We build assembly and test machines that handle small round and square parts.
We want one pneumatic parallel gripper with four self-centring jaws, for new machines and as a replacement at our customers' plants.

1. Volume is 1,200 a year. This is a middle-priced product: dependable, without luxury.
2. All four jaws move together, 4 mm each.
3. At 0.5 MPa each jaw closes with at least 88 N, measured 30 mm above the finger pads.
4. Payload is 1.8 kg, held by friction alone (coefficient 0.2) with a safety factor of 4.
5. Supply is filtered, unoiled air at 0.2 to 0.7 MPa from our own valve.
6. Duty is 60 cycles a minute over two shifts, with greasing no more than once a month.
7. The body fits within 70 mm diameter, and the open jaws within 85 mm. Mounting face to finger pads is at most 55 mm. Air fittings are not counted.
8. Mass is at most 500 g without fingers.
9. Our plates need four fixing points on a 44 x 28 mm rectangle, usable with M5 screws from the front or M6 from behind. They locate in a 42 H9 recess 2 mm deep, and on 4 mm dowels 26.5 mm either side of centre, parallel to the 44 mm side.
10. Our fingers sit on pads 8 h9 wide, with two M4 screws 12 mm apart and a 3 H9 cross groove, 2 mm deep, midway.
11. Both air connections are M5, on one side. Our 4 mm round cylinder switches must report open and closed without standing outside the body.
12. Use is indoors and dry, with some oil mist. Nothing visible may rust.
13. Customers' fitters must be able to grease it and change seals with ordinary hand tools.
14. We expect a general precision firm with machining, grinding, sheet work and assembly, and outside suppliers for castings, mouldings, extrusions, spark erosion, heat treatment and coatings.

---

## What the grip asks for

The payload sets the jaw force: 1.8 × 9.81 × 4 / (4 × 0.2) = 88.3 N a jaw, in effect the 88 N asked for. The force acts 30 mm above the pads, so it also tips each jaw in its guide. At 0.7 MPa it grows to 88 × 0.7 / 0.5 = 123 N.

The plate limits the cylinder. Its fixing points lie √(22² + 14²) = 26.1 mm from the axis, so an M6 thread comes in to 23.1 mm.

## One piston, four jaws

One double-acting piston on the axis keeps the jaws in step. The question is how it turns the corner.

| Choice | Option | Result |
|---|---|---|
| Drive | Four bell-crank levers | Low friction, but eight more pieces (levers and pins) and line contact at the lever ends |
| Drive | **Wedge with T-tracks** | One moving piece drives four jaws both ways, face on face |
| Wedge angle | 20° from the axis | 4 / tan 20° = 11 mm stroke; 5 mm more in both cylinder and pocket makes about 59 mm, over the 55 limit |
| Wedge angle | 45° | 4 mm stroke, but under 80 N a jaw after friction |
| Wedge angle | **34°** | 6 × tan 34° = 4.05 mm a jaw |
| Bore | 32 mm | 346 N of thrust gives 94 N a jaw before guide and seal friction, under 70 N after the guides |
| Bore | 50 mm | Its 25 mm radius cuts into the fixing threads |
| Bore | **40 mm** | Enough force, with 2.6 mm between the cylinder's relieved end and the M6 thread |

Air behind the piston pushes the wedge forward and opens the jaws. Air in front closes them.

## From air to fingertip

- Closing thrust at 0.5 MPa, with a 12 mm rod: π/4 × (40² − 12²) × 0.5 = 572 N.
- Allowing 36 N of seal drag and friction of 0.15 (8.5°), the wedge gives (572 − 36) / 4 / tan 42.5° = 146 N a jaw.
- Holding 88 N at the finger loads the foot's outer end with about 180 N and its inner end with about 50 N. Guide friction is then 0.15 × 230 = 35 N, leaving 111 N to hold 88 N.
- Friction rises with grip, so I expect about 100 N. Drag and friction are assumptions, so this must be measured.

Opening uses the whole bore: 628 N, a tenth more.

## Tracks and hooks

The wedge is a round head, 24.93 mm across and 5.5 mm high, on its own rod. Its four tracks converge toward the front. Each jaw ends in a T-hook: the track floor pushes it out and two lips pull it in. About 3 mm of height stays engaged at either end of the stroke.

At 0.7 MPa, without friction, one hook carries 800 / 4 / sin 34° = 358 N. Closed, it bears on two strips 1.35 mm wide and 3.8 mm long, so the pressure is about 35 MPa. Uneven sharing raises the local stress: I estimate 420 MPa at a lip root if only two jaws bear, still to be tested. Wedge and jaws are therefore hardened stainless.

## Guiding a tipping jaw

Four sets of rolling guides would add pieces and adjustment. Instead, the jaws slide in two crossed T-slots cut in the hard-anodised body. The neck guides sideways and the 15.5 mm wide foot resists tipping.

The worst place is fully open, with 14.9 mm of foot still in the body. The 100 N expected becomes 140 N at 0.7 MPa. Ignoring help from the wedge, the end load is then 140 × 41.5 / 14.9 = 390 N. Under the cover seat the slot's lips are 2.7 mm thick. If 5 mm of length carries the load, 195 N a side at 2 mm from the root gives about 63 MPa. Fatigue, the slot's sharp corner and the 1.25 mm wall beside the mounting recesses aren't in that sum and must be worked out before release.

## Stacking it into 49 mm

From the rear come the locating recess, retaining ring, cap, piston, a 7.3 mm wall with the rod seal, and the wedge pocket. The pads stand at 49.0 mm.

The piston's boss meets the cap when closed. A urethane bumper meets the cylinder floor when open, leaving the wedge 0.5 mm below the cover.

## Air and switches

Both ports lie 20° either side of one jaw. The opening port feeds a relief round the piston's rear rim. The closing port's drilling meets a short riser from the cylinder floor. The piston seal crosses neither.

At 55 mm/s a 6 mm stroke takes 0.11 s, against 0.5 s available. The flow is 1,257 × 55 = 69 cm³/s, or 39 m/s through the 1.5 mm drilling.

A magnet ring on the piston works switches in two keyhole grooves. I estimate 5 mT there. No cable enters the gripper; tubes and switch leads belong to the machine.

## Making 1,200 a year

This volume suits cutting from bar and sheet better than casting or moulding tools. A general precision firm can do it, buying in extrusion, hardening and anodising.

| Piece | Material | Process and what it asks |
|---|---|---|
| Body | Aluminium 7075-T6 | Grooved extrusion, turned and milled from both ends, hard anodised; sizes allow for the coating |
| Jaw (4) | Stainless 420 | Milled from flat bar, hardened, ground; the wheel leaves a 0.2 mm root beside the neck |
| Wedge with rod | Stainless 420 | Turned, tracks slotted and broached, vacuum hardened, rod and head ground |
| Piston | Aluminium 7075-T6 | Turned in two chuckings, anodised |
| Rear cap | Aluminium 7075-T6 | Turned, drilled and tapped M3, anodised; the thread must face the rear |
| Cover | Stainless 304 | Laser-cut, drilled and countersunk |

Wire-cutting the tracks after hardening would be more exact but slower. Broaching first means that distortion must fit within 0.06 mm of hook play.

Bought parts are four NBR O-rings, a DIN 472 ring, magnet, bumper, one M5 screw and four M3 screws.

## Building and opening it

1. Grease the bores, T-slots and pocket, fit the rod seal, then start the greased jaws, each 6.7 mm out from closed.
2. Push the wedge in from the front; its tracks take the hooks and draw the jaws in.
3. Fit the piston from behind and drive its screw to 4 N m.
4. Push the cap onto its shoulder, its thread to the rear, and fit the ring.
5. Screw down the cover.

Greasing needs the cover off, and first any finger wider than its 8.57 mm notches or reaching inward past them. Changing a jaw means taking out the piston and wedge.

To reach the seals, shut off the air and take off both air tubes first, so that no pressure is left behind the cap, then the ring. An M3 screw, 20 mm or longer, goes into the cap's rear face and is pulled with pliers. Allowing 1 N per millimetre for a seal that has stuck, the pull is π × 42 × 1 = 132 N, within a fitter's reach with the body clamped. A plain cap would need air to ease it off, and one that sticks and then lets go could hit the fitter.

The piston needs no air either. With the cover and the piston's screw out, a 3 mm hex key through the screw's hole pushes the wedge out at the front. A 10 mm wooden rod through the rod guide then pushes the piston out at the rear.

The thread is blind and leaves 0.6 mm of the 4.05 mm cap, so it can't leak. At 0.7 MPa the piston's 800 N bends the cap to about 40 MPa at its centre. The hole roughly doubles that at its edge, half the 160 MPa or so that bare 7075-T6 bears in fatigue; the loss to anodising and thread is still to be calculated.

## Check against the brief

| Need | Verdict |
|---|---|
| 4 mm a jaw, together | Not shown: 4.05 mm by geometry, less 0.07 mm of hook play, falls just short unless the bumper gives 0.04 mm; the stroke must grow, then be tested |
| 88 N a jaw; 1.8 kg | To be tested; about 100 N expected |
| 0.2 to 0.7 MPa, unoiled | To be tested, mainly starting at 0.2 MPa |
| 60 cycles a minute | To be tested; the stroke time allows it |
| Monthly greasing | To be tested; 2 million cycles planned, about 35 days of two shifts |
| Body 70, open jaws 85, height 55 mm | Met: 62, 74.7 over the jaw corners, 49.0 |
| 500 g | About 390 g estimated from catalogue grippers, about 420 g from the pieces' volumes; to be weighed |
| Plate, finger and port interfaces | Met: M5 or M6 on 44 × 28 mm, 42 H9 recess 2 mm deep, 4 mm dowels at 26.5 mm; 8 h9 pads, M4 12 mm apart, 3 H9 groove 2 mm deep; two M5 ports on one side |
| Switches within the body | Fit met: the grooves' round seats reach 28.9 mm from the axis, the body 31 mm; switching to be tested |
| No visible rust | Anodised and stainless outside, with the spring-steel retaining ring hidden once the plate is on; to be tested in oil mist |
| Ordinary hand tools | Met; the cap needs circlip pliers, an M3 screw and pliers |
| Middle price | Not costed; pieces and coatings must be priced first |

Weak spots still open:

- Nothing holds the grip if air fails; the machine needs check valves that still let a fitter vent the cylinder. The buyer has yet to say whether it has them.
- The ring groove passes 0.8 mm from the M6 threads; that wall needs a stress sum with the screws tight.
- The rod guide has no bush. If one jaw bears alone at 0.5 MPa, 536 / tan 42.5° = 585 N presses on as little as 3.3 × 11.93 mm of land, or 15 MPa on average. The load overhangs the land, so its front edge sees more unless the wedge's head takes a share. Edge pressure and wear at 0.7 MPa must decide on a bush.
- With the bumper squeezed flush, the wedge clears the cover by only 0.02 mm, too little for the stack of tolerances; the wedge's head must be made lower.
- The pocket breathes through the jaw slots and can draw in dust; if endurance tests show wear, the slots need wipers.

design.py (build123d, millimetres) builds the pieces and their assembly, and ends with product, the parts list, where each made piece names the folder of its shop programs. Its other words: bodies: what moves as one, the first standing still; joins: how the copies of a body hold; joints: a tree, each at 0 in the pose drawn; flexible: thin and springy; stops: copies that meet at the end of a range; loops: pins that close a linkage; order: each copy with the way it comes from, and how far; show: about six seconds of the product at work; stands: false if it is held, hung or bolted down; mounted: what a wall, door or bench holds; along: threaded on before the wire is fixed; part_of: the larger machine; yearly: how many are made in a year; spec: the ratings, loads, sizes and flows of such a product; aside: pushed off its place meanwhile; drives: what moves each axis; tools: tool points with their payload.

FILE: design.py
"""Four-jaw pneumatic centring gripper: 40 mm bore, wedge drive, 4 mm a jaw.

Heights (_Z) run along the gripper's axis from its rear face, with the jaws closed.
"""
import math

from build123d import *


# Body, outside
BODY_D = 62
BODY_LENGTH = 46
NOSE_D = 61.8
NOSE_Z = 32.5
NOSE_CHAMFER = 2
EDGE = 0.3
FINE_EDGE = 0.2

# Jaw guides
JAWS = 4
SLOT_Z = 34
SLOT_WIDTH = 16
SLOT_HEIGHT = 7
NECK_SLOT = 8.05
SLOT_RELIEF = 0.5
LIP_CHAMFER = 0.3  # clears the jaw's root
GUIDE_PLAY = 0.08  # as machined; the hard anodising takes up 0.025

# Mounting
MOUNT_X, MOUNT_Y = 44, 28
MOUNT_HOLE = 5.1
MOUNT_RECESS = 9.5  # takes an ISO 4762 M5 head
MOUNT_RECESS_DEPTH = 9
MOUNT_SINK = 6.1
MOUNT_THREAD, MOUNT_THREAD_DEPTH = 6, 12
DOWEL_D, DOWEL_DEPTH = 4, 4  # for ISO 2338 pins
DOWEL_DRILL, DOWEL_DRILL_DEPTH = 3.8, 4.6
DOWEL_R = 26.5
DOWEL_SLOT = 6

# Grooves for 4 mm round cylinder switches (C-slot)
SENSOR_ANGLES = (55, 125)
SENSOR_R = 26.7
SENSOR_D = 4.4
SENSOR_THROAT = 3
SENSOR_FLARE_R = 28.7
SENSOR_FLARE = 40

# Air ports, M5 x 0.8: (angle, height)
OPEN_PORT = (-70, 9.5)
CLOSE_PORT = (-110, 27.5)
PORT_SPOT_D = 10
PORT_SPOT_R = 30
PORT_THREAD = 5
PORT_THREAD_DEPTH, PORT_DRILL_DEPTH = 5, 6.6
AIR_D = 1.5
RISER_D, RISER_R, RISER_DEPTH = 3.2, 17.5, 4.5  # from the cylinder floor to the closing port's drilling

# Cylinder
BORE = 40
FLOOR_Z = 24
STROKE = 6
SEAT_D = 42.055  # as machined; anodised, its mouth is the locating recess, 42 H9 x 2
SEAT_Z = 8
SEAT_FLARE, SEAT_LEAD = 0.35, 0.6  # lead the cap seal in at the mouth, and again past the ring's groove
LEAD_IN = 0.5  # radial, more than any seal stands out of its groove
GALLERY_Z = 10.5  # so far the bore is relieved: the opening port's air passes the piston's rim, and its edge misses the seal
BORE_LEAD = 1.5
ROD_LEAD = 1.2
RING_Z = 2
RING_GROOVE_D, RING_GROOVE_WIDTH = 44.6, 1.95  # as machined; anodised, 44.5 H12 x 1.85 H13 to DIN 472
ROD_BORE = 12
ROD_GROOVE_D, ROD_GROOVE_WIDTH, ROD_GROOVE_Z = 15.1, 2.3, 25  # the long land in front of it takes the wedge's side load
POCKET_D, POCKET_Z = 25, 31.3

# Cover
COVER_SEAT_D = 40.8
COVER_D = 40.2
COVER_THICKNESS = 2.28  # stock sheet
COVER_Z = BODY_LENGTH - COVER_THICKNESS
COVER_GAP = 0.3  # beside a jaw
COVER_END_GAP = 0.6  # to a closed jaw, so that the piston's stop is met first
COVER_HOLE = 3.4
COVER_SINK = 6.4
SCREW_CIRCLE = 30
SCREW_ANGLE = 45
SCREW_THREAD, SCREW_LENGTH = 3, 8  # ISO 7046, its length
SCREW_HEAD_D, SCREW_RIM = 5.5, 0.4
SCREW_CROSS, SCREW_CROSS_WIDTH, SCREW_CROSS_DEPTH = 3.2, 0.7, 1.8
SCREW_TURNS = (5, 40, 10, 35)
SCREW_Z = BODY_LENGTH - (COVER_SINK - SCREW_HEAD_D) / 2 + SCREW_RIM
SCREW_THREAD_DEPTH, SCREW_DRILL_DEPTH = 7, 8.5

# Wedge
WEDGE_ANGLE = 34  # from the axis
WEDGE_PLAY = 0.07  # as machined; alike at head and rod, which share a side load
WEDGE_D = POCKET_D - WEDGE_PLAY
WEDGE_HEIGHT = 5.5  # stays off the cover even with the bumper flattened
ROD_D = ROD_BORE - WEDGE_PLAY
ROD_Z, ROD_LENGTH = 13.5, 18.2
ROD_RELIEF_D, ROD_RELIEF_WIDTH = 11.4, 1.1  # run-out for the grinding wheel
ROD_THREAD, ROD_THREAD_DEPTH, ROD_DRILL_DEPTH = 5, 11, 13.5
TRACK_R = 4.8  # where a track's floor leaves the wedge's front face
TRACK_WIDTH, TRACK_DEPTH, TRACK_THROAT = 8.5, 2.7, 4.3
TRACK_FILLET = 0.75  # at the lips' roots and the floor's corners, outside the hook's width
WEDGE_LENGTH = ROD_LENGTH + WEDGE_HEIGHT
SLOPE = math.tan(math.radians(WEDGE_ANGLE))
JAW_TRAVEL = STROKE * SLOPE

# Jaw
JAW_R = 12
JAW_LENGTH = 20.5
JAW_HEIGHT = 15
JAW_Z = SLOT_Z + GUIDE_PLAY / 2
NECK_WIDTH = NECK_SLOT - GUIDE_PLAY  # 8 h9, locates the finger
FOOT_WIDTH = 15.5
FOOT_HEIGHT = SLOT_HEIGHT - GUIDE_PLAY
NECK_ROOT = 0.2  # left by the grinding wheel's corner
JAW_BLEND = 0.15  # round the outer end, left by tumbling
KEY_WIDTH, KEY_DEPTH = 3, 2  # 3 H9, locates the finger
FINGER_PITCH = 12
FINGER_THREAD = 4
FINGER_THREAD_DEPTH, FINGER_DRILL_DEPTH = 8, 10.2
HOOK_REACH, HOOK_WIDTH, HOOK_HEIGHT = 9.5, 7, 9
HOOK_MITRE = 1.4  # the four noses nest when the jaws are closed
HOOK_LEAD = 0.5  # into the wedge's track
HOOK_WEB, HOOK_FILLET = 2.4, 0.76  # web and fillets stay clear of the track's throat
HOOK_GROOVE = 3.8
HOOK_PLAY = 0.06
JAW_FITTING = 6.7  # a jaw so far out, give or take 1, has its hook under the mouth of its track

# Rear cap and its DIN 472 ring
RING_THICKNESS, RING_WIDTH, RING_LUG, RING_HOLE = 1.75, 4.1, 5.9, 2.5
RING_OFFSET, RING_LUG_ANGLE = 0.9, 25
CAP_D = 41.95
CAP_LENGTH = SEAT_Z - RING_Z - RING_GROOVE_WIDTH  # pushed onto its shoulder, the cap leaves the whole groove free
CAP_Z = RING_Z + RING_THICKNESS  # at work, air and piston keep it back on the ring
CAP_GROOVE_D, CAP_GROOVE_WIDTH = 39.7, 2
CAP_THREAD, CAP_THREAD_DEPTH, CAP_DRILL_DEPTH = 3, 2, 3  # blind; a screw in it draws the cap out

# Piston
PISTON_D = BORE - 0.3  # carried by the rod and its seal, clear of the bore
PISTON_LENGTH = 9.2
BOSS_D, BOSS_HEIGHT = 16, 0.5
PISTON_Z = CAP_Z + CAP_LENGTH + BOSS_HEIGHT
LAND = 1
SEAL_GROOVE_D, SEAL_GROOVE_WIDTH = 35.6, 3.1
MAGNET_BORE, MAGNET_D, MAGNET_WIDTH, MAGNET_GAP = 30, 39.4, 3, 0.5  # gives 5 mT in the switch grooves
MAGNET_GROOVE_WIDTH = 3.1
BOLT_LENGTH, BOLT_HEAD_D, BOLT_HEAD_HEIGHT, BOLT_KEY = 12, 9.5, 2.75, 3  # ISO 7380 M5
BOLT_RIM, BOLT_CROWN_D, BOLT_DOME_R, BOLT_KEY_DEPTH = 0.4, 3.8, 5.5, 2
BOLT_HOLE, BOLT_POCKET_D, BOLT_Z = 5.5, 10.2, 10.8
GASKET_SEAT_D, GASKET_SEAT_DEPTH = 8.2, 0.75
BUMPER_D, BUMPER_BORE, BUMPER_THICKNESS = 20, 11.5, 1.5  # stretched onto the rod
BUMPER_SEAT_D, BUMPER_SEAT_DEPTH = 20.5, 1

# O-rings: (bore, cord); the two that slide are squeezed 12%
PISTON_SEAL = (35.5, 2.5)
ROD_SEAL = (11.8, 1.8)
CAP_SEAL = (39.5, 1.5)
ROD_GASKET = (6, 1)

# ISO metric coarse threads
PITCH = {3: 0.5, 4: 0.7, 5: 0.8, 6: 1}
DRILL_POINT = 140
MOUTH = 0.2

# Ratings
RATED_MPA, PEAK_MPA = 0.5, 0.7
CLOSING_AREA = math.pi / 4 * (BORE**2 - ROD_BORE**2)
GRIP_NEWTONS = 88
GRIP_HEIGHT = 30  # over the pads, on the user's fingers
PAYLOAD_KG = 1.8

ON_BASE = (Align.CENTER, Align.CENTER, Align.MIN)
HANGING = (Align.CENTER, Align.CENTER, Align.MAX)
STANDING = (Align.CENTER, Align.MIN)
OUTWARD = (Align.MIN, Align.CENTER)
CORNER = (Align.MIN, Align.MIN)

MOUNT_POINTS = [(sx * MOUNT_X / 2, sy * MOUNT_Y / 2) for sx, sy in ((1, 1), (-1, 1), (-1, -1), (1, -1))]
FINGER_POINTS = [((JAW_LENGTH + side * FINGER_PITCH) / 2, 0) for side in (-1, 1)]
JAW_ANGLES = [360 / JAWS * k for k in range(JAWS)]
HOOK_HEEL = TRACK_R + (ROD_Z + WEDGE_LENGTH - JAW_Z) * SLOPE - JAW_R  # where the track's floor crosses the jaw's sole


def polar(radius, angle):
    return radius * math.cos(math.radians(angle)), radius * math.sin(math.radians(angle))


def point_length(d):
    return d / 2 / math.tan(math.radians(DRILL_POINT / 2))


def port_plane(port):
    """A port's spot face, its z pointing out of the body."""
    angle, z = port
    return Plane((*polar(PORT_SPOT_R, angle), z), x_dir=(0, 0, 1), z_dir=(*polar(1, angle), 0))


def track_plane(x, z):
    """Square to a wedge track whose floor passes through (x, z): its y points out of the floor."""
    along, across = polar(1, WEDGE_ANGLE)
    return Plane((x, 0, z), x_dir=(0, -1, 0), z_dir=(-across, 0, along))


def hook_x(lift, z):
    """On a jaw: x at height z of the incline that lies `lift` above the track's floor."""
    return HOOK_HEEL + lift / math.cos(math.radians(WEDGE_ANGLE)) - z * SLOPE


def blind_hole(d, depth):
    """What a drill takes away below z = 0."""
    with BuildPart(mode=Mode.PRIVATE) as hole:
        with BuildSketch(Plane.XZ):
            Polygon((0, 0), (0, -depth - point_length(d)), (d / 2, -depth), (d / 2, 0), align=None)
        revolve(axis=Axis.Z)
    return hole.part


def tapped_hole(d, thread_depth, drill_depth):
    """A countersunk, drilled and tapped blind hole below z = 0."""
    core = d - PITCH[d]
    with BuildPart(mode=Mode.PRIVATE) as hole:
        with BuildSketch(Plane.XZ):
            Polygon((0, 0), (0, -drill_depth - point_length(core)), (core / 2, -drill_depth), (core / 2, -thread_depth),
                    (d / 2, -thread_depth), (d / 2, -MOUTH), (d / 2 + MOUTH, 0), align=None)
        revolve(axis=Axis.Z)
    return hole.part


def sensor_grooves():
    """The two keyhole grooves of the body's extrusion."""
    reach = BODY_D / 2 + 3
    mouth = SENSOR_THROAT / 2 + (reach - SENSOR_FLARE_R) * math.tan(math.radians(SENSOR_FLARE))
    flank = [(SENSOR_R, SENSOR_THROAT / 2), (SENSOR_FLARE_R, SENSOR_THROAT / 2), (reach, mouth)]
    with BuildSketch(mode=Mode.PRIVATE) as grooves:
        for angle in SENSOR_ANGLES:
            Polygon(*[(x, -y) for x, y in flank], *flank[::-1], align=None, rotation=angle)
            with Locations(polar(SENSOR_R, angle)):
                Circle(SENSOR_D / 2)
    return grooves.sketch


def mount_recess():
    """A recess below z = 0 that is open toward +x, with its edge broken."""
    with BuildPart(mode=Mode.PRIVATE) as recess:
        for width, depth, taper in ((MOUNT_RECESS, MOUNT_RECESS_DEPTH, 0), (MOUNT_RECESS + 2 * FINE_EDGE, 2 * FINE_EDGE, 45)):
            with BuildSketch(), Locations((MOUNT_RECESS / 2, 0)):
                SlotCenterToCenter(MOUNT_RECESS, width)
            extrude(amount=-depth, taper=taper)
    return recess.part


def make_body():
    grooves, recess = sensor_grooves(), mount_recess()
    screw_hole = tapped_hole(SCREW_THREAD, SCREW_THREAD_DEPTH, SCREW_DRILL_DEPTH)
    port_hole = tapped_hole(PORT_THREAD, PORT_THREAD_DEPTH, PORT_DRILL_DEPTH)
    air_hole = blind_hole(AIR_D, PORT_SPOT_R - RISER_R)
    riser_hole = blind_hole(RISER_D, RISER_DEPTH)
    dowel_hole = blind_hole(DOWEL_DRILL, DOWEL_DRILL_DEPTH)
    with BuildPart() as body:
        # Barrel with its stepped, chamfered nose
        with BuildSketch(Plane.XZ):
            Polygon((0, 0), (BODY_D / 2 - EDGE, 0), (BODY_D / 2, EDGE), (BODY_D / 2, NOSE_Z), (NOSE_D / 2, NOSE_Z),
                    (NOSE_D / 2, BODY_LENGTH - NOSE_CHAMFER), (NOSE_D / 2 - NOSE_CHAMFER, BODY_LENGTH), (0, BODY_LENGTH), align=None)
        revolve(axis=Axis.Z)
        extrude(grooves, BODY_LENGTH, dir=(0, 0, 1), mode=Mode.SUBTRACT)

        # Cap seat, cylinder, rod guide, wedge pocket and cover seat
        groove_end = RING_Z + RING_GROOVE_WIDTH
        with BuildSketch(Plane.XZ):
            Polygon((0, 0), (SEAT_D / 2 + SEAT_FLARE, 0), (SEAT_D / 2, SEAT_LEAD), (SEAT_D / 2, groove_end),
                    (SEAT_D / 2 + SEAT_FLARE, groove_end), (SEAT_D / 2, groove_end + SEAT_LEAD), (SEAT_D / 2, SEAT_Z),
                    (BORE / 2 + LEAD_IN, SEAT_Z), (BORE / 2 + LEAD_IN, GALLERY_Z), (BORE / 2, GALLERY_Z + BORE_LEAD), (BORE / 2, FLOOR_Z),
                    (ROD_BORE / 2 + EDGE, FLOOR_Z), (ROD_BORE / 2, FLOOR_Z + EDGE),
                    (ROD_BORE / 2, POCKET_Z - EDGE), (ROD_BORE / 2 + EDGE, POCKET_Z),
                    (POCKET_D / 2, POCKET_Z), (POCKET_D / 2, COVER_Z - EDGE), (POCKET_D / 2 + EDGE, COVER_Z),
                    (COVER_SEAT_D / 2, COVER_Z), (COVER_SEAT_D / 2, BODY_LENGTH - EDGE),
                    (COVER_SEAT_D / 2 + FINE_EDGE, BODY_LENGTH), (0, BODY_LENGTH), align=None)
            with Locations((0, RING_Z)):
                Rectangle(RING_GROOVE_D / 2, RING_GROOVE_WIDTH, align=CORNER)
            with Locations((0, ROD_GROOVE_Z)):
                Rectangle(ROD_GROOVE_D / 2, ROD_GROOVE_WIDTH, align=CORNER)
        revolve(axis=Axis.Z, mode=Mode.SUBTRACT)

        # Two crossing T-slots, relieved under the jaws; the lips' chamfers clear the jaws' roots
        for plane in (Plane.YZ, Plane.XZ):
            with BuildSketch(plane) as slot:
                with Locations((0, SLOT_Z)):
                    Rectangle(SLOT_WIDTH, SLOT_HEIGHT, align=STANDING)
                with Locations((0, SLOT_Z - SLOT_RELIEF)):
                    Rectangle(NECK_SLOT, JAW_HEIGHT, align=STANDING)
                chamfer(slot.vertices().group_by(Axis.Y)[2].sort_by(Axis.X)[1:3], LIP_CHAMFER)
            extrude(amount=BODY_D, both=True, mode=Mode.SUBTRACT)

        # Mounting recesses, open to the rim; their front edges and those of the switch grooves are broken
        recess_z = BODY_LENGTH - MOUNT_RECESS_DEPTH
        with Locations(*[Location((x, y, BODY_LENGTH), math.degrees(math.atan2(y, x))) for x, y in MOUNT_POINTS]):
            add(recess, mode=Mode.SUBTRACT)
        with Locations(*[(*polar(SENSOR_R, angle), BODY_LENGTH) for angle in SENSOR_ANGLES]):
            Cone(0, SENSOR_D / 2 + FINE_EDGE, SENSOR_D / 2 + FINE_EDGE, align=HANGING, mode=Mode.SUBTRACT)
        with Locations(*[(x, y, recess_z) for x, y in MOUNT_POINTS]):
            CounterSinkHole(MOUNT_HOLE / 2, MOUNT_SINK / 2, counter_sink_angle=90)

        # Rear face: mounting threads, dowel hole and dowel slot
        with Locations(*MOUNT_POINTS):
            Cylinder(MOUNT_THREAD / 2, MOUNT_THREAD_DEPTH, align=ON_BASE, mode=Mode.SUBTRACT)
            Cone(MOUNT_THREAD / 2 + MOUTH, MOUNT_THREAD / 2, MOUTH, align=ON_BASE, mode=Mode.SUBTRACT)
        with BuildSketch():
            with Locations((-DOWEL_R, 0)):
                Circle(DOWEL_D / 2)
            with Locations((DOWEL_R, 0)):
                SlotOverall(DOWEL_SLOT, DOWEL_D)
        extrude(amount=DOWEL_DEPTH, mode=Mode.SUBTRACT)
        with Locations((-DOWEL_R, 0)):
            add(dowel_hole, rotation=(180, 0, 0), mode=Mode.SUBTRACT)
            Cone(DOWEL_D / 2 + EDGE, DOWEL_D / 2, EDGE, align=ON_BASE, mode=Mode.SUBTRACT)

        # Cover screws
        with Locations((0, 0, COVER_Z)), PolarLocations(SCREW_CIRCLE / 2, JAWS, SCREW_ANGLE):
            add(screw_hole, mode=Mode.SUBTRACT)

        # Ports and their drillings
        with Locations(port_plane(OPEN_PORT), port_plane(CLOSE_PORT)):
            Cylinder(PORT_SPOT_D / 2, BODY_D - PORT_SPOT_R, align=ON_BASE, mode=Mode.SUBTRACT)
            add(port_hole, mode=Mode.SUBTRACT)
            add(air_hole, mode=Mode.SUBTRACT)
        with Locations(Location((*polar(RISER_R, CLOSE_PORT[0]), FLOOR_Z), (180, 0, 0))):
            add(riser_hole, mode=Mode.SUBTRACT)
    return body.part


def make_jaw():
    """x runs outward from the inner pad's end, z up from the sole."""
    track = track_plane(HOOK_HEEL, 0)
    finger_hole = tapped_hole(FINGER_THREAD, FINGER_THREAD_DEPTH, FINGER_DRILL_DEPTH)
    with BuildPart() as jaw:
        # Foot and neck
        with BuildSketch(Plane.YZ) as section:
            Rectangle(FOOT_WIDTH, FOOT_HEIGHT, align=STANDING)
            Rectangle(NECK_WIDTH, JAW_HEIGHT, align=STANDING)
            chamfer(section.vertices().group_by(Axis.Y)[1].sort_by(Axis.X)[1:3], NECK_ROOT)
        extrude(amount=JAW_LENGTH)

        # Two tapped pads with the finger's key groove between them
        with Locations((JAW_LENGTH / 2, 0, JAW_HEIGHT)):
            Box(KEY_WIDTH, FOOT_WIDTH, KEY_DEPTH, align=HANGING, mode=Mode.SUBTRACT)
        chamfer(jaw.edges().group_by(Axis.Z)[-1], FINE_EDGE)
        fillet(jaw.edges().group_by(Axis.X)[-1].sort_by(Axis.Z)[:-1], JAW_BLEND)
        with Locations(*[(x, y, JAW_HEIGHT) for x, y in FINGER_POINTS]):
            add(finger_hole, mode=Mode.SUBTRACT)

        # Hook with a mitred, chamfered nose: its inclined face rides on the track's floor
        with BuildSketch(Plane.YZ):
            Rectangle(HOOK_WIDTH, HOOK_HEIGHT, align=STANDING)
        extrude(amount=-HOOK_REACH)
        chamfer(jaw.edges().filter_by(Axis.Z).group_by(Axis.X)[0], HOOK_MITRE)
        chamfer(jaw.edges().filter_by_position(Axis.Z, HOOK_HEIGHT - EDGE, HOOK_HEIGHT + EDGE).sort_by(Axis.X)[:3], HOOK_LEAD)
        with BuildSketch(track):
            with Locations((0, HOOK_PLAY / 2)):
                Rectangle(FOOT_WIDTH, HOOK_REACH, align=(Align.CENTER, Align.MAX))
        extrude(amount=JAW_HEIGHT, both=True, mode=Mode.SUBTRACT)

        # A groove on each side of the web takes the track's lip
        with BuildSketch(Plane.XZ.offset(HOOK_WEB / 2), Plane.XZ.offset(-HOOK_WEB / 2 - FOOT_WIDTH)):
            Polygon((hook_x(TRACK_DEPTH - HOOK_PLAY / 2, 0), 0), (hook_x(TRACK_DEPTH + HOOK_GROOVE, 0), 0),
                    (0, hook_x(TRACK_DEPTH + HOOK_GROOVE, 0) / SLOPE), (0, HOOK_HEIGHT),
                    (hook_x(TRACK_DEPTH - HOOK_PLAY / 2, HOOK_HEIGHT), HOOK_HEIGHT), align=None)
        extrude(amount=FOOT_WIDTH, mode=Mode.SUBTRACT)
        beside_web = jaw.edges().filter_by(Plane.XZ).filter_by(lambda edge: math.isclose(abs(edge.center().Y), HOOK_WEB / 2))
        fillet(beside_web.filter_by_position(Axis.Z, EDGE, HOOK_HEIGHT - EDGE), HOOK_FILLET)
    return jaw.part


def track_section():
    """A T-track, its floor on y = 0."""
    with BuildSketch(mode=Mode.PRIVATE) as section:
        RectangleRounded(TRACK_WIDTH, TRACK_DEPTH, TRACK_FILLET, align=STANDING)
        Rectangle(TRACK_THROAT, WEDGE_D / 2, align=STANDING)
    return section.sketch


def make_wedge():
    """z runs from the rod's end to the head's front face."""
    section = track_section()
    bolt_hole = tapped_hole(ROD_THREAD, ROD_THREAD_DEPTH, ROD_DRILL_DEPTH)
    relief_z = ROD_LENGTH - ROD_RELIEF_WIDTH
    with BuildPart() as wedge:
        with BuildSketch(Plane.XZ):
            Polygon((0, 0), (ROD_D / 2 - LEAD_IN, 0), (ROD_D / 2, ROD_LEAD), (ROD_D / 2, relief_z),
                    (ROD_RELIEF_D / 2, relief_z), (ROD_RELIEF_D / 2, ROD_LENGTH), (WEDGE_D / 2 - EDGE, ROD_LENGTH),
                    (WEDGE_D / 2, ROD_LENGTH + EDGE), (WEDGE_D / 2, WEDGE_LENGTH - EDGE), (WEDGE_D / 2 - EDGE, WEDGE_LENGTH),
                    (0, WEDGE_LENGTH), align=None)
        revolve(axis=Axis.Z)
        add(bolt_hole, rotation=(180, 0, 0), mode=Mode.SUBTRACT)

        # Four T-tracks that converge toward the front
        for angle in JAW_ANGLES:
            with BuildSketch(Rot(0, 0, angle) * track_plane(TRACK_R, WEDGE_LENGTH).location):
                add(section)
            extrude(amount=WEDGE_D, both=True, mode=Mode.SUBTRACT)
    return wedge.part


def make_piston():
    """z = 0 is the rear face; the stop boss stands below it."""
    rod_seat, bolt_seat, bumper_seat = ROD_Z - PISTON_Z, BOLT_Z - PISTON_Z, PISTON_LENGTH - BUMPER_SEAT_DEPTH
    with BuildPart() as piston:
        Cylinder(PISTON_D / 2, PISTON_LENGTH, align=ON_BASE)
        chamfer(piston.edges().filter_by(GeomType.CIRCLE), EDGE)
        Cylinder(BOSS_D / 2, BOSS_HEIGHT, align=HANGING)
        chamfer(piston.edges().group_by(Axis.Z)[0], EDGE)

        # Grooves for the seal and, behind it, the magnet
        with BuildSketch(Plane.XZ):
            with Locations((SEAL_GROOVE_D / 2, PISTON_LENGTH - LAND - SEAL_GROOVE_WIDTH)):
                Rectangle(BORE, SEAL_GROOVE_WIDTH, align=CORNER)
            with Locations((MAGNET_BORE / 2, LAND)):
                Rectangle(BORE, MAGNET_GROOVE_WIDTH, align=CORNER)
        revolve(axis=Axis.Z, mode=Mode.SUBTRACT)

        # Seats for the screw's head, the gasket, the rod and the bumper
        with BuildSketch(Plane.XZ):
            Polygon((0, -BOSS_HEIGHT), (BOLT_POCKET_D / 2, -BOSS_HEIGHT), (BOLT_POCKET_D / 2, bolt_seat), (BOLT_HOLE / 2, bolt_seat),
                    (BOLT_HOLE / 2, rod_seat - GASKET_SEAT_DEPTH), (GASKET_SEAT_D / 2, rod_seat - GASKET_SEAT_DEPTH),
                    (GASKET_SEAT_D / 2, rod_seat), (ROD_BORE / 2, rod_seat), (ROD_BORE / 2, bumper_seat - EDGE),
                    (ROD_BORE / 2 + EDGE, bumper_seat), (BUMPER_SEAT_D / 2, bumper_seat), (BUMPER_SEAT_D / 2, PISTON_LENGTH),
                    (0, PISTON_LENGTH), align=None)
        revolve(axis=Axis.Z, mode=Mode.SUBTRACT)
    return piston.part


def make_rear_cap():
    """z = 0 is the rear face, which has the puller thread."""
    puller_hole = tapped_hole(CAP_THREAD, CAP_THREAD_DEPTH, CAP_DRILL_DEPTH)
    with BuildPart() as cap:
        Cylinder(CAP_D / 2, CAP_LENGTH, align=ON_BASE)
        chamfer(cap.edges().filter_by(GeomType.CIRCLE), FINE_EDGE)
        with BuildSketch(Plane.XZ):
            with Locations((CAP_GROOVE_D / 2, CAP_LENGTH / 2)):
                Rectangle(BORE, CAP_GROOVE_WIDTH, align=OUTWARD)
        revolve(axis=Axis.Z, mode=Mode.SUBTRACT)
        add(puller_hole, rotation=(180, 0, 0), mode=Mode.SUBTRACT)
    return cap.part


def make_cover():
    with BuildPart() as cover:
        with BuildSketch():
            Circle(COVER_D / 2)
            with PolarLocations(JAW_R - COVER_END_GAP, JAWS):
                RectangleRounded(JAW_LENGTH, NECK_WIDTH + 2 * COVER_GAP, EDGE, align=OUTWARD, mode=Mode.SUBTRACT)
        extrude(amount=COVER_THICKNESS)
        with Locations((0, 0, COVER_THICKNESS)), PolarLocations(SCREW_CIRCLE / 2, JAWS, SCREW_ANGLE):
            CounterSinkHole(COVER_HOLE / 2, COVER_SINK / 2, counter_sink_angle=90)
    return cover.part


def make_cover_screw():
    """ISO 7046 countersunk screw with a cross recess; z = 0 is the top of its head."""
    shank, head = SCREW_THREAD / 2, SCREW_HEAD_D / 2
    with BuildPart() as screw:
        with BuildSketch(Plane.XZ):
            Polygon((0, 0), (0, -SCREW_LENGTH), (shank - EDGE, -SCREW_LENGTH), (shank, EDGE - SCREW_LENGTH),
                    (shank, shank - head - SCREW_RIM), (head, -SCREW_RIM), (head, 0), align=None)
        revolve(axis=Axis.Z)
        for plane in (Plane.XZ, Plane.YZ):
            with BuildSketch(plane):
                Polygon((-SCREW_CROSS / 2, 0), (-SCREW_CROSS_WIDTH, -SCREW_CROSS_DEPTH), (SCREW_CROSS_WIDTH, -SCREW_CROSS_DEPTH),
                        (SCREW_CROSS / 2, 0), align=None)
            extrude(amount=SCREW_CROSS_WIDTH / 2, both=True, mode=Mode.SUBTRACT)
        Cone(SCREW_CROSS_WIDTH / 2, SCREW_CROSS / 3.5, SCREW_CROSS_DEPTH - EDGE, align=HANGING, mode=Mode.SUBTRACT)
    return screw.part


def make_piston_screw():
    """ISO 7380 button head screw; z = 0 is the underside of its head."""
    with BuildPart() as screw:
        with BuildSketch(Plane.XZ):
            with BuildLine():
                head = Polyline((BOLT_CROWN_D / 2, BOLT_HEAD_HEIGHT), (0, BOLT_HEAD_HEIGHT), (0, 0), (BOLT_HEAD_D / 2, 0), (BOLT_HEAD_D / 2, BOLT_RIM))
                RadiusArc(head @ 0, head @ 1, BOLT_DOME_R)
            make_face()
        revolve(axis=Axis.Z)
        Cylinder(ROD_THREAD / 2, BOLT_LENGTH, align=HANGING)
        chamfer(screw.edges().group_by(Axis.Z)[0], LEAD_IN)
        with BuildSketch(Plane.XY.offset(BOLT_HEAD_HEIGHT)):
            RegularPolygon(BOLT_KEY / 2, 6, major_radius=False)
        extrude(amount=-BOLT_KEY_DEPTH, mode=Mode.SUBTRACT)
    return screw.part


def make_retaining_ring():
    """DIN 472 ring as it sits in its groove, its gap toward +y."""
    lug_r = (RING_GROOVE_D - RING_LUG) / 2 - RING_HOLE / 2
    lugs = [Location(polar(lug_r, 90 + side * RING_LUG_ANGLE), 90 + side * RING_LUG_ANGLE) for side in (-1, 1)]
    with BuildPart() as ring:
        with BuildSketch():
            Circle(RING_GROOVE_D / 2)
            with Locations((0, RING_OFFSET)):
                Circle(RING_GROOVE_D / 2 - RING_WIDTH + RING_OFFSET, mode=Mode.SUBTRACT)
            Polygon((0, 0), polar(SEAT_D, 90 - RING_LUG_ANGLE), polar(SEAT_D, 90 + RING_LUG_ANGLE), align=None, mode=Mode.SUBTRACT)
            with Locations(*lugs):
                Circle(RING_LUG / 2)
                Rectangle(RING_LUG, RING_LUG, align=OUTWARD)
                Circle(RING_HOLE / 2, mode=Mode.SUBTRACT)
            Circle(RING_GROOVE_D / 2, mode=Mode.INTERSECT)
        extrude(amount=RING_THICKNESS)
    return ring.part


def make_magnet_ring():
    """A split ring of rubber-bonded ferrite, magnetised along its axis."""
    with BuildPart() as magnet:
        with BuildSketch():
            Circle(MAGNET_D / 2)
            Circle(MAGNET_BORE / 2, mode=Mode.SUBTRACT)
            Rectangle(MAGNET_D, MAGNET_GAP, align=OUTWARD, mode=Mode.SUBTRACT)
        extrude(amount=MAGNET_WIDTH)
    return magnet.part


def make_bumper():
    with BuildPart() as bumper:
        with BuildSketch():
            Circle(BUMPER_D / 2)
            Circle(BUMPER_BORE / 2, mode=Mode.SUBTRACT)
        extrude(amount=BUMPER_THICKNESS)
    return bumper.part


def make_o_ring(bore, cord):
    with BuildPart() as ring:
        Torus((bore + cord) / 2, cord / 2)
    return ring.part


ROLL = 54
LYING = Plane((BODY_LENGTH / 2, 0, BODY_D / 2), x_dir=(0, *polar(1, 180 - ROLL)), z_dir=(-1, 0, 0))


def place(z, radius=0, angle=0):
    return LYING.location * Rot(0, 0, angle) * Pos(radius, 0, z)


def spot(z, radius=0, angle=0):
    return list(place(z, radius, angle).position)


def way(z, radius=0, angle=0):
    return list((place(z, radius, angle).position - LYING.origin).normalized())


if __name__ == "__main__":
    jaw, cover_screw = make_jaw(), make_cover_screw()
    screw_places = [place(SCREW_Z, SCREW_CIRCLE / 2, SCREW_ANGLE + angle) * Rot(0, 0, turn) for angle, turn in zip(JAW_ANGLES, SCREW_TURNS)]
    assembly = Compound(children=[
        place(0) * make_body(),  # Body-1
        *[place(JAW_Z, JAW_R, angle) * jaw for angle in JAW_ANGLES],  # Jaw
        place(ROD_Z) * make_wedge(),  # Wedge-1
        place(PISTON_Z) * make_piston(),  # Piston-1
        place(BOLT_Z) * Rot(180, 0, 0) * make_piston_screw(),  # Piston screw-1
        place(PISTON_Z + PISTON_LENGTH - LAND - SEAL_GROOVE_WIDTH / 2) * make_o_ring(*PISTON_SEAL),  # Piston seal-1
        place(PISTON_Z + LAND) * make_magnet_ring(),  # Magnet ring-1
        place(PISTON_Z + PISTON_LENGTH - BUMPER_SEAT_DEPTH) * make_bumper(),  # Bumper-1
        place(ROD_Z - GASKET_SEAT_DEPTH / 2) * make_o_ring(*ROD_GASKET),  # Rod gasket-1
        place(ROD_GROOVE_Z + ROD_GROOVE_WIDTH / 2) * make_o_ring(*ROD_SEAL),  # Rod seal-1
        place(CAP_Z) * make_rear_cap(),  # Rear cap-1
        place(CAP_Z + CAP_LENGTH / 2) * make_o_ring(*CAP_SEAL),  # Cap seal-1
        place(RING_Z) * make_retaining_ring(),  # Retaining ring-1
        place(COVER_Z) * make_cover(),  # Cover-1
        *[at * cover_screw for at in screw_places],  # Cover screw
    ])

FRONT, REAR = way(1), way(-1)
NUMBERED_JAWS = list(enumerate(JAW_ANGLES, 1))
PAD_Z = JAW_Z + JAW_HEIGHT

product = {
    "name": "Four-jaw pneumatic centring gripper, 40 mm bore",
    "yearly": 1200,
    "pieces": {
        "Body": {"folder": "body", "material": "aluminium 7075-T6", "finish": "#dadada anodised aluminium"},
        "Jaw": {"folder": "jaw", "material": "stainless steel 420", "finish": "#a39e9d stainless steel"},
        "Wedge": {"folder": "wedge", "material": "stainless steel 420", "finish": "stainless steel"},
        "Piston": {"folder": "piston", "material": "aluminium 7075-T6", "finish": "anodised aluminium"},
        "Rear cap": {"folder": "rear_cap", "material": "aluminium 7075-T6", "finish": "anodised aluminium"},
        "Cover": {"folder": "cover", "material": "stainless steel 304", "finish": "stainless steel"},
        # All five screws go in with medium threadlocker, the cover's at 0.6 N m and the piston's at 4 N m. It is no piece here
        "Cover screw": {"bought": "countersunk cross-recess screw ISO 7046 M3x8, A2", "material": "stainless steel 304", "finish": "stainless steel",
                        "threads": [{"male": True, "d": SCREW_THREAD, "pitch": PITCH[SCREW_THREAD],
                                     "from": [0, 0, -SCREW_CROSS_DEPTH], "to": [0, 0, -SCREW_LENGTH]}]},
        "Piston screw": {"bought": "ISO7380 M5x12"},
        "Piston seal": {"bought": "ORING 35.5x2.5", "material": "rubber NBR"},
        "Rod seal": {"bought": "ORING 11.8x1.8", "material": "rubber NBR"},
        "Cap seal": {"bought": "ORING 39.5x1.5", "material": "rubber NBR"},
        "Rod gasket": {"bought": "ORING 6x1", "material": "rubber NBR"},
        # The magnet's rubber is filled with ferrite
        "Magnet ring": {"bought": "split rubber magnet ring for a 40 mm piston, 39.4 x 30 x 3", "material": "rubber NBR", "finish": "brown rubber", "grams": 5.5},
        "Bumper": {"bought": "urethane bumper washer 20 x 11.5 x 1.5, 90 Shore A", "material": "TPU", "finish": "#d9a441 plastic", "grams": 0.4},
        "Retaining ring": {"bought": "internal retaining ring (circlip) DIN 472 42x1.75", "material": "spring steel", "finish": "blackened steel", "flexible": True},
    },
    "bodies": {
        "body": ["Body-1"],
        "piston": ["Piston-1", "Wedge-1", "Piston screw-1", "Piston seal-1", "Magnet ring-1", "Bumper-1", "Rod gasket-1"],
        **{f"jaw {n}": [f"Jaw-{n}"] for n, _ in NUMBERED_JAWS},
    },
    "joins": [["Bumper-1", "Wedge-1", "press"]],  # the washer is stretched 4% on the rod
    "joints": [
        {"name": "piston", "type": "slide", "on": "body", "moves": "piston", "at": spot(PISTON_Z), "axis": FRONT, "range": [0, STROKE]},
        *[{"name": f"jaw {n}", "type": "slide", "on": "body", "moves": f"jaw {n}", "at": spot(SLOT_Z + SLOT_HEIGHT / 2, JAW_R + JAW_LENGTH / 2, angle),
           "axis": way(0, 1, angle), "range": [0, JAW_TRAVEL]} for n, angle in NUMBERED_JAWS],
    ],
    "loops": [{"between": ["piston", f"jaw {n}"], "type": "slot", "at": spot(JAW_Z + 2, JAW_R + hook_x(TRACK_DEPTH / 2, 2), angle),
               "axis": way(0, 1, angle + 90), "along": way(1, -SLOPE, angle)} for n, angle in NUMBERED_JAWS],
    "stops": [
        {"joint": "piston", "at": 0, "between": ["Piston-1", "Rear cap-1"]},
        {"joint": "piston", "at": STROKE, "between": ["Bumper-1", "Body-1"]},
    ],
    # Supply: filtered air, 0.2 to 0.7 MPa, from the machine's 5/2 valve. The rear port opens, the front port closes. Nothing is electric.
    # Rated and peak are the closing thrust at 0.5 and 0.7 MPa; opening, on the whole bore, gives a tenth more
    "drives": [{"joint": "piston", "by": ["Body-1", "Piston-1"], "rated": round(RATED_MPA * CLOSING_AREA), "peak": round(PEAK_MPA * CLOSING_AREA),
                "speed": 55, "brake": False}],
    "tools": [{"on": "Jaw-1", "at": spot(PAD_Z + GRIP_HEIGHT), "payload_kg": PAYLOAD_KG}],
    # Lubrication, which is no piece here
    #   Seal grease (lithium soap, NLGI 2, for NBR; 0.5 g): bore, cap seat, rod guide, rod and all four O-rings. The air needs no oil.
    #   Slide grease (lithium EP with MoS2, NLGI 2; 1.5 g): T-slots, pocket, tracks and hooks; renewed under the cover every 2 million cycles.
    "order": [
        {"put": ["Body-1"]},  # washed; seal grease in the bores, slide grease in the T-slots and the pocket
        {"put": ["Rod seal-1"], "from": REAR, "travel": 30},  # greased, and folded to pass the short land
        *[{"put": [f"Jaw-{n}"], "from": way(0, 1, angle), "travel": 30} for n, angle in NUMBERED_JAWS],  # foot and hook greased
        # The jaws are left standing out. The greased wedge is pushed straight home: its tracks take the hooks, and its lips draw the jaws in.
        {"put": ["Wedge-1"], "from": FRONT, "travel": 40,
         "aside": {f"Jaw-{n}": [JAW_FITTING * v for v in way(0, 1, angle)] for n, angle in NUMBERED_JAWS}},
        {"group": "piston", "steps": [
            {"put": ["Piston-1"]},
            {"put": ["Piston seal-1"], "from": FRONT, "travel": 12},  # greased
            {"put": ["Magnet ring-1"], "from": REAR, "travel": 10},  # opened at its split to pass the land
            {"put": ["Rod gasket-1"], "from": FRONT, "travel": 10},
            {"put": ["Bumper-1"], "from": FRONT, "travel": 10},
        ]},
        {"put": ["@piston"], "from": REAR, "travel": 30},
        {"put": ["Piston screw-1"], "from": REAR, "travel": 30},
        {"group": "cap", "steps": [{"put": ["Rear cap-1"]}, {"put": ["Cap seal-1"], "from": FRONT, "travel": 8}]},
        {"put": ["@cap"], "from": REAR, "travel": 15},  # greased, its thread to the rear, and pushed on to its shoulder until the ring is in
        {"put": ["Retaining ring-1"], "from": REAR, "travel": 10},  # drawn together with circlip pliers
        {"put": ["Cover-1"], "from": FRONT, "travel": 12},
        {"put": [f"Cover screw-{n}" for n, _ in NUMBERED_JAWS], "from": FRONT, "travel": 15},
    ],
    "show": [{"move": {"piston": to}, "seconds": seconds}
             for to, seconds in ((STROKE, 1.2), (STROKE / 3, 0.8), (STROKE / 3, 0.8), (STROKE, 0.6), (0, 0.8), (STROKE, 0.8), (0, 1))],
    "stands": False,
    "mounted": ["Body-1"],
    "part_of": "robot arm",
    "spec": {
        "grams": 390,
        "size": [SLOT_Z + JAW_HEIGHT, BODY_D, BODY_D],
        "mates": [["Body-1", "M5"], ["Body-1", "M6"], ["Jaw-1", "M4"]],
        "work": [{"drive": "piston", "by": "fluid", "out": f"jaw {n}", "travel": 4, "newtons": GRIP_NEWTONS,
                  "rated": round(RATED_MPA * CLOSING_AREA / JAWS)} for n, _ in NUMBERED_JAWS],  # each jaw has a quarter of the thrust
        "loads": [{"in": "Body-1", "bar": 10 * PEAK_MPA},
                  *[{"on": f"Jaw-{n}", "newtons": round(GRIP_NEWTONS * PEAK_MPA / RATED_MPA), "way": way(0, 1, angle),
                     "at": spot(PAD_Z + GRIP_HEIGHT, JAW_R + JAW_LENGTH / 2, angle)} for n, angle in NUMBERED_JAWS]],
        "flows": [
            {"of": "air", "bar": 10 * PEAK_MPA, "in": spot(OPEN_PORT[1], PORT_SPOT_R - 3, OPEN_PORT[0]), "out": spot(PISTON_Z - BOSS_HEIGHT / 2, BOSS_D / 2 + 4, 90), "bore": 1},
            {"of": "air", "bar": 10 * PEAK_MPA, "in": spot(CLOSE_PORT[1], PORT_SPOT_R - 3, CLOSE_PORT[0]), "out": spot(FLOOR_Z - 2, BUMPER_D / 2 + 4, 90), "bore": 1},
        ],
    },
}
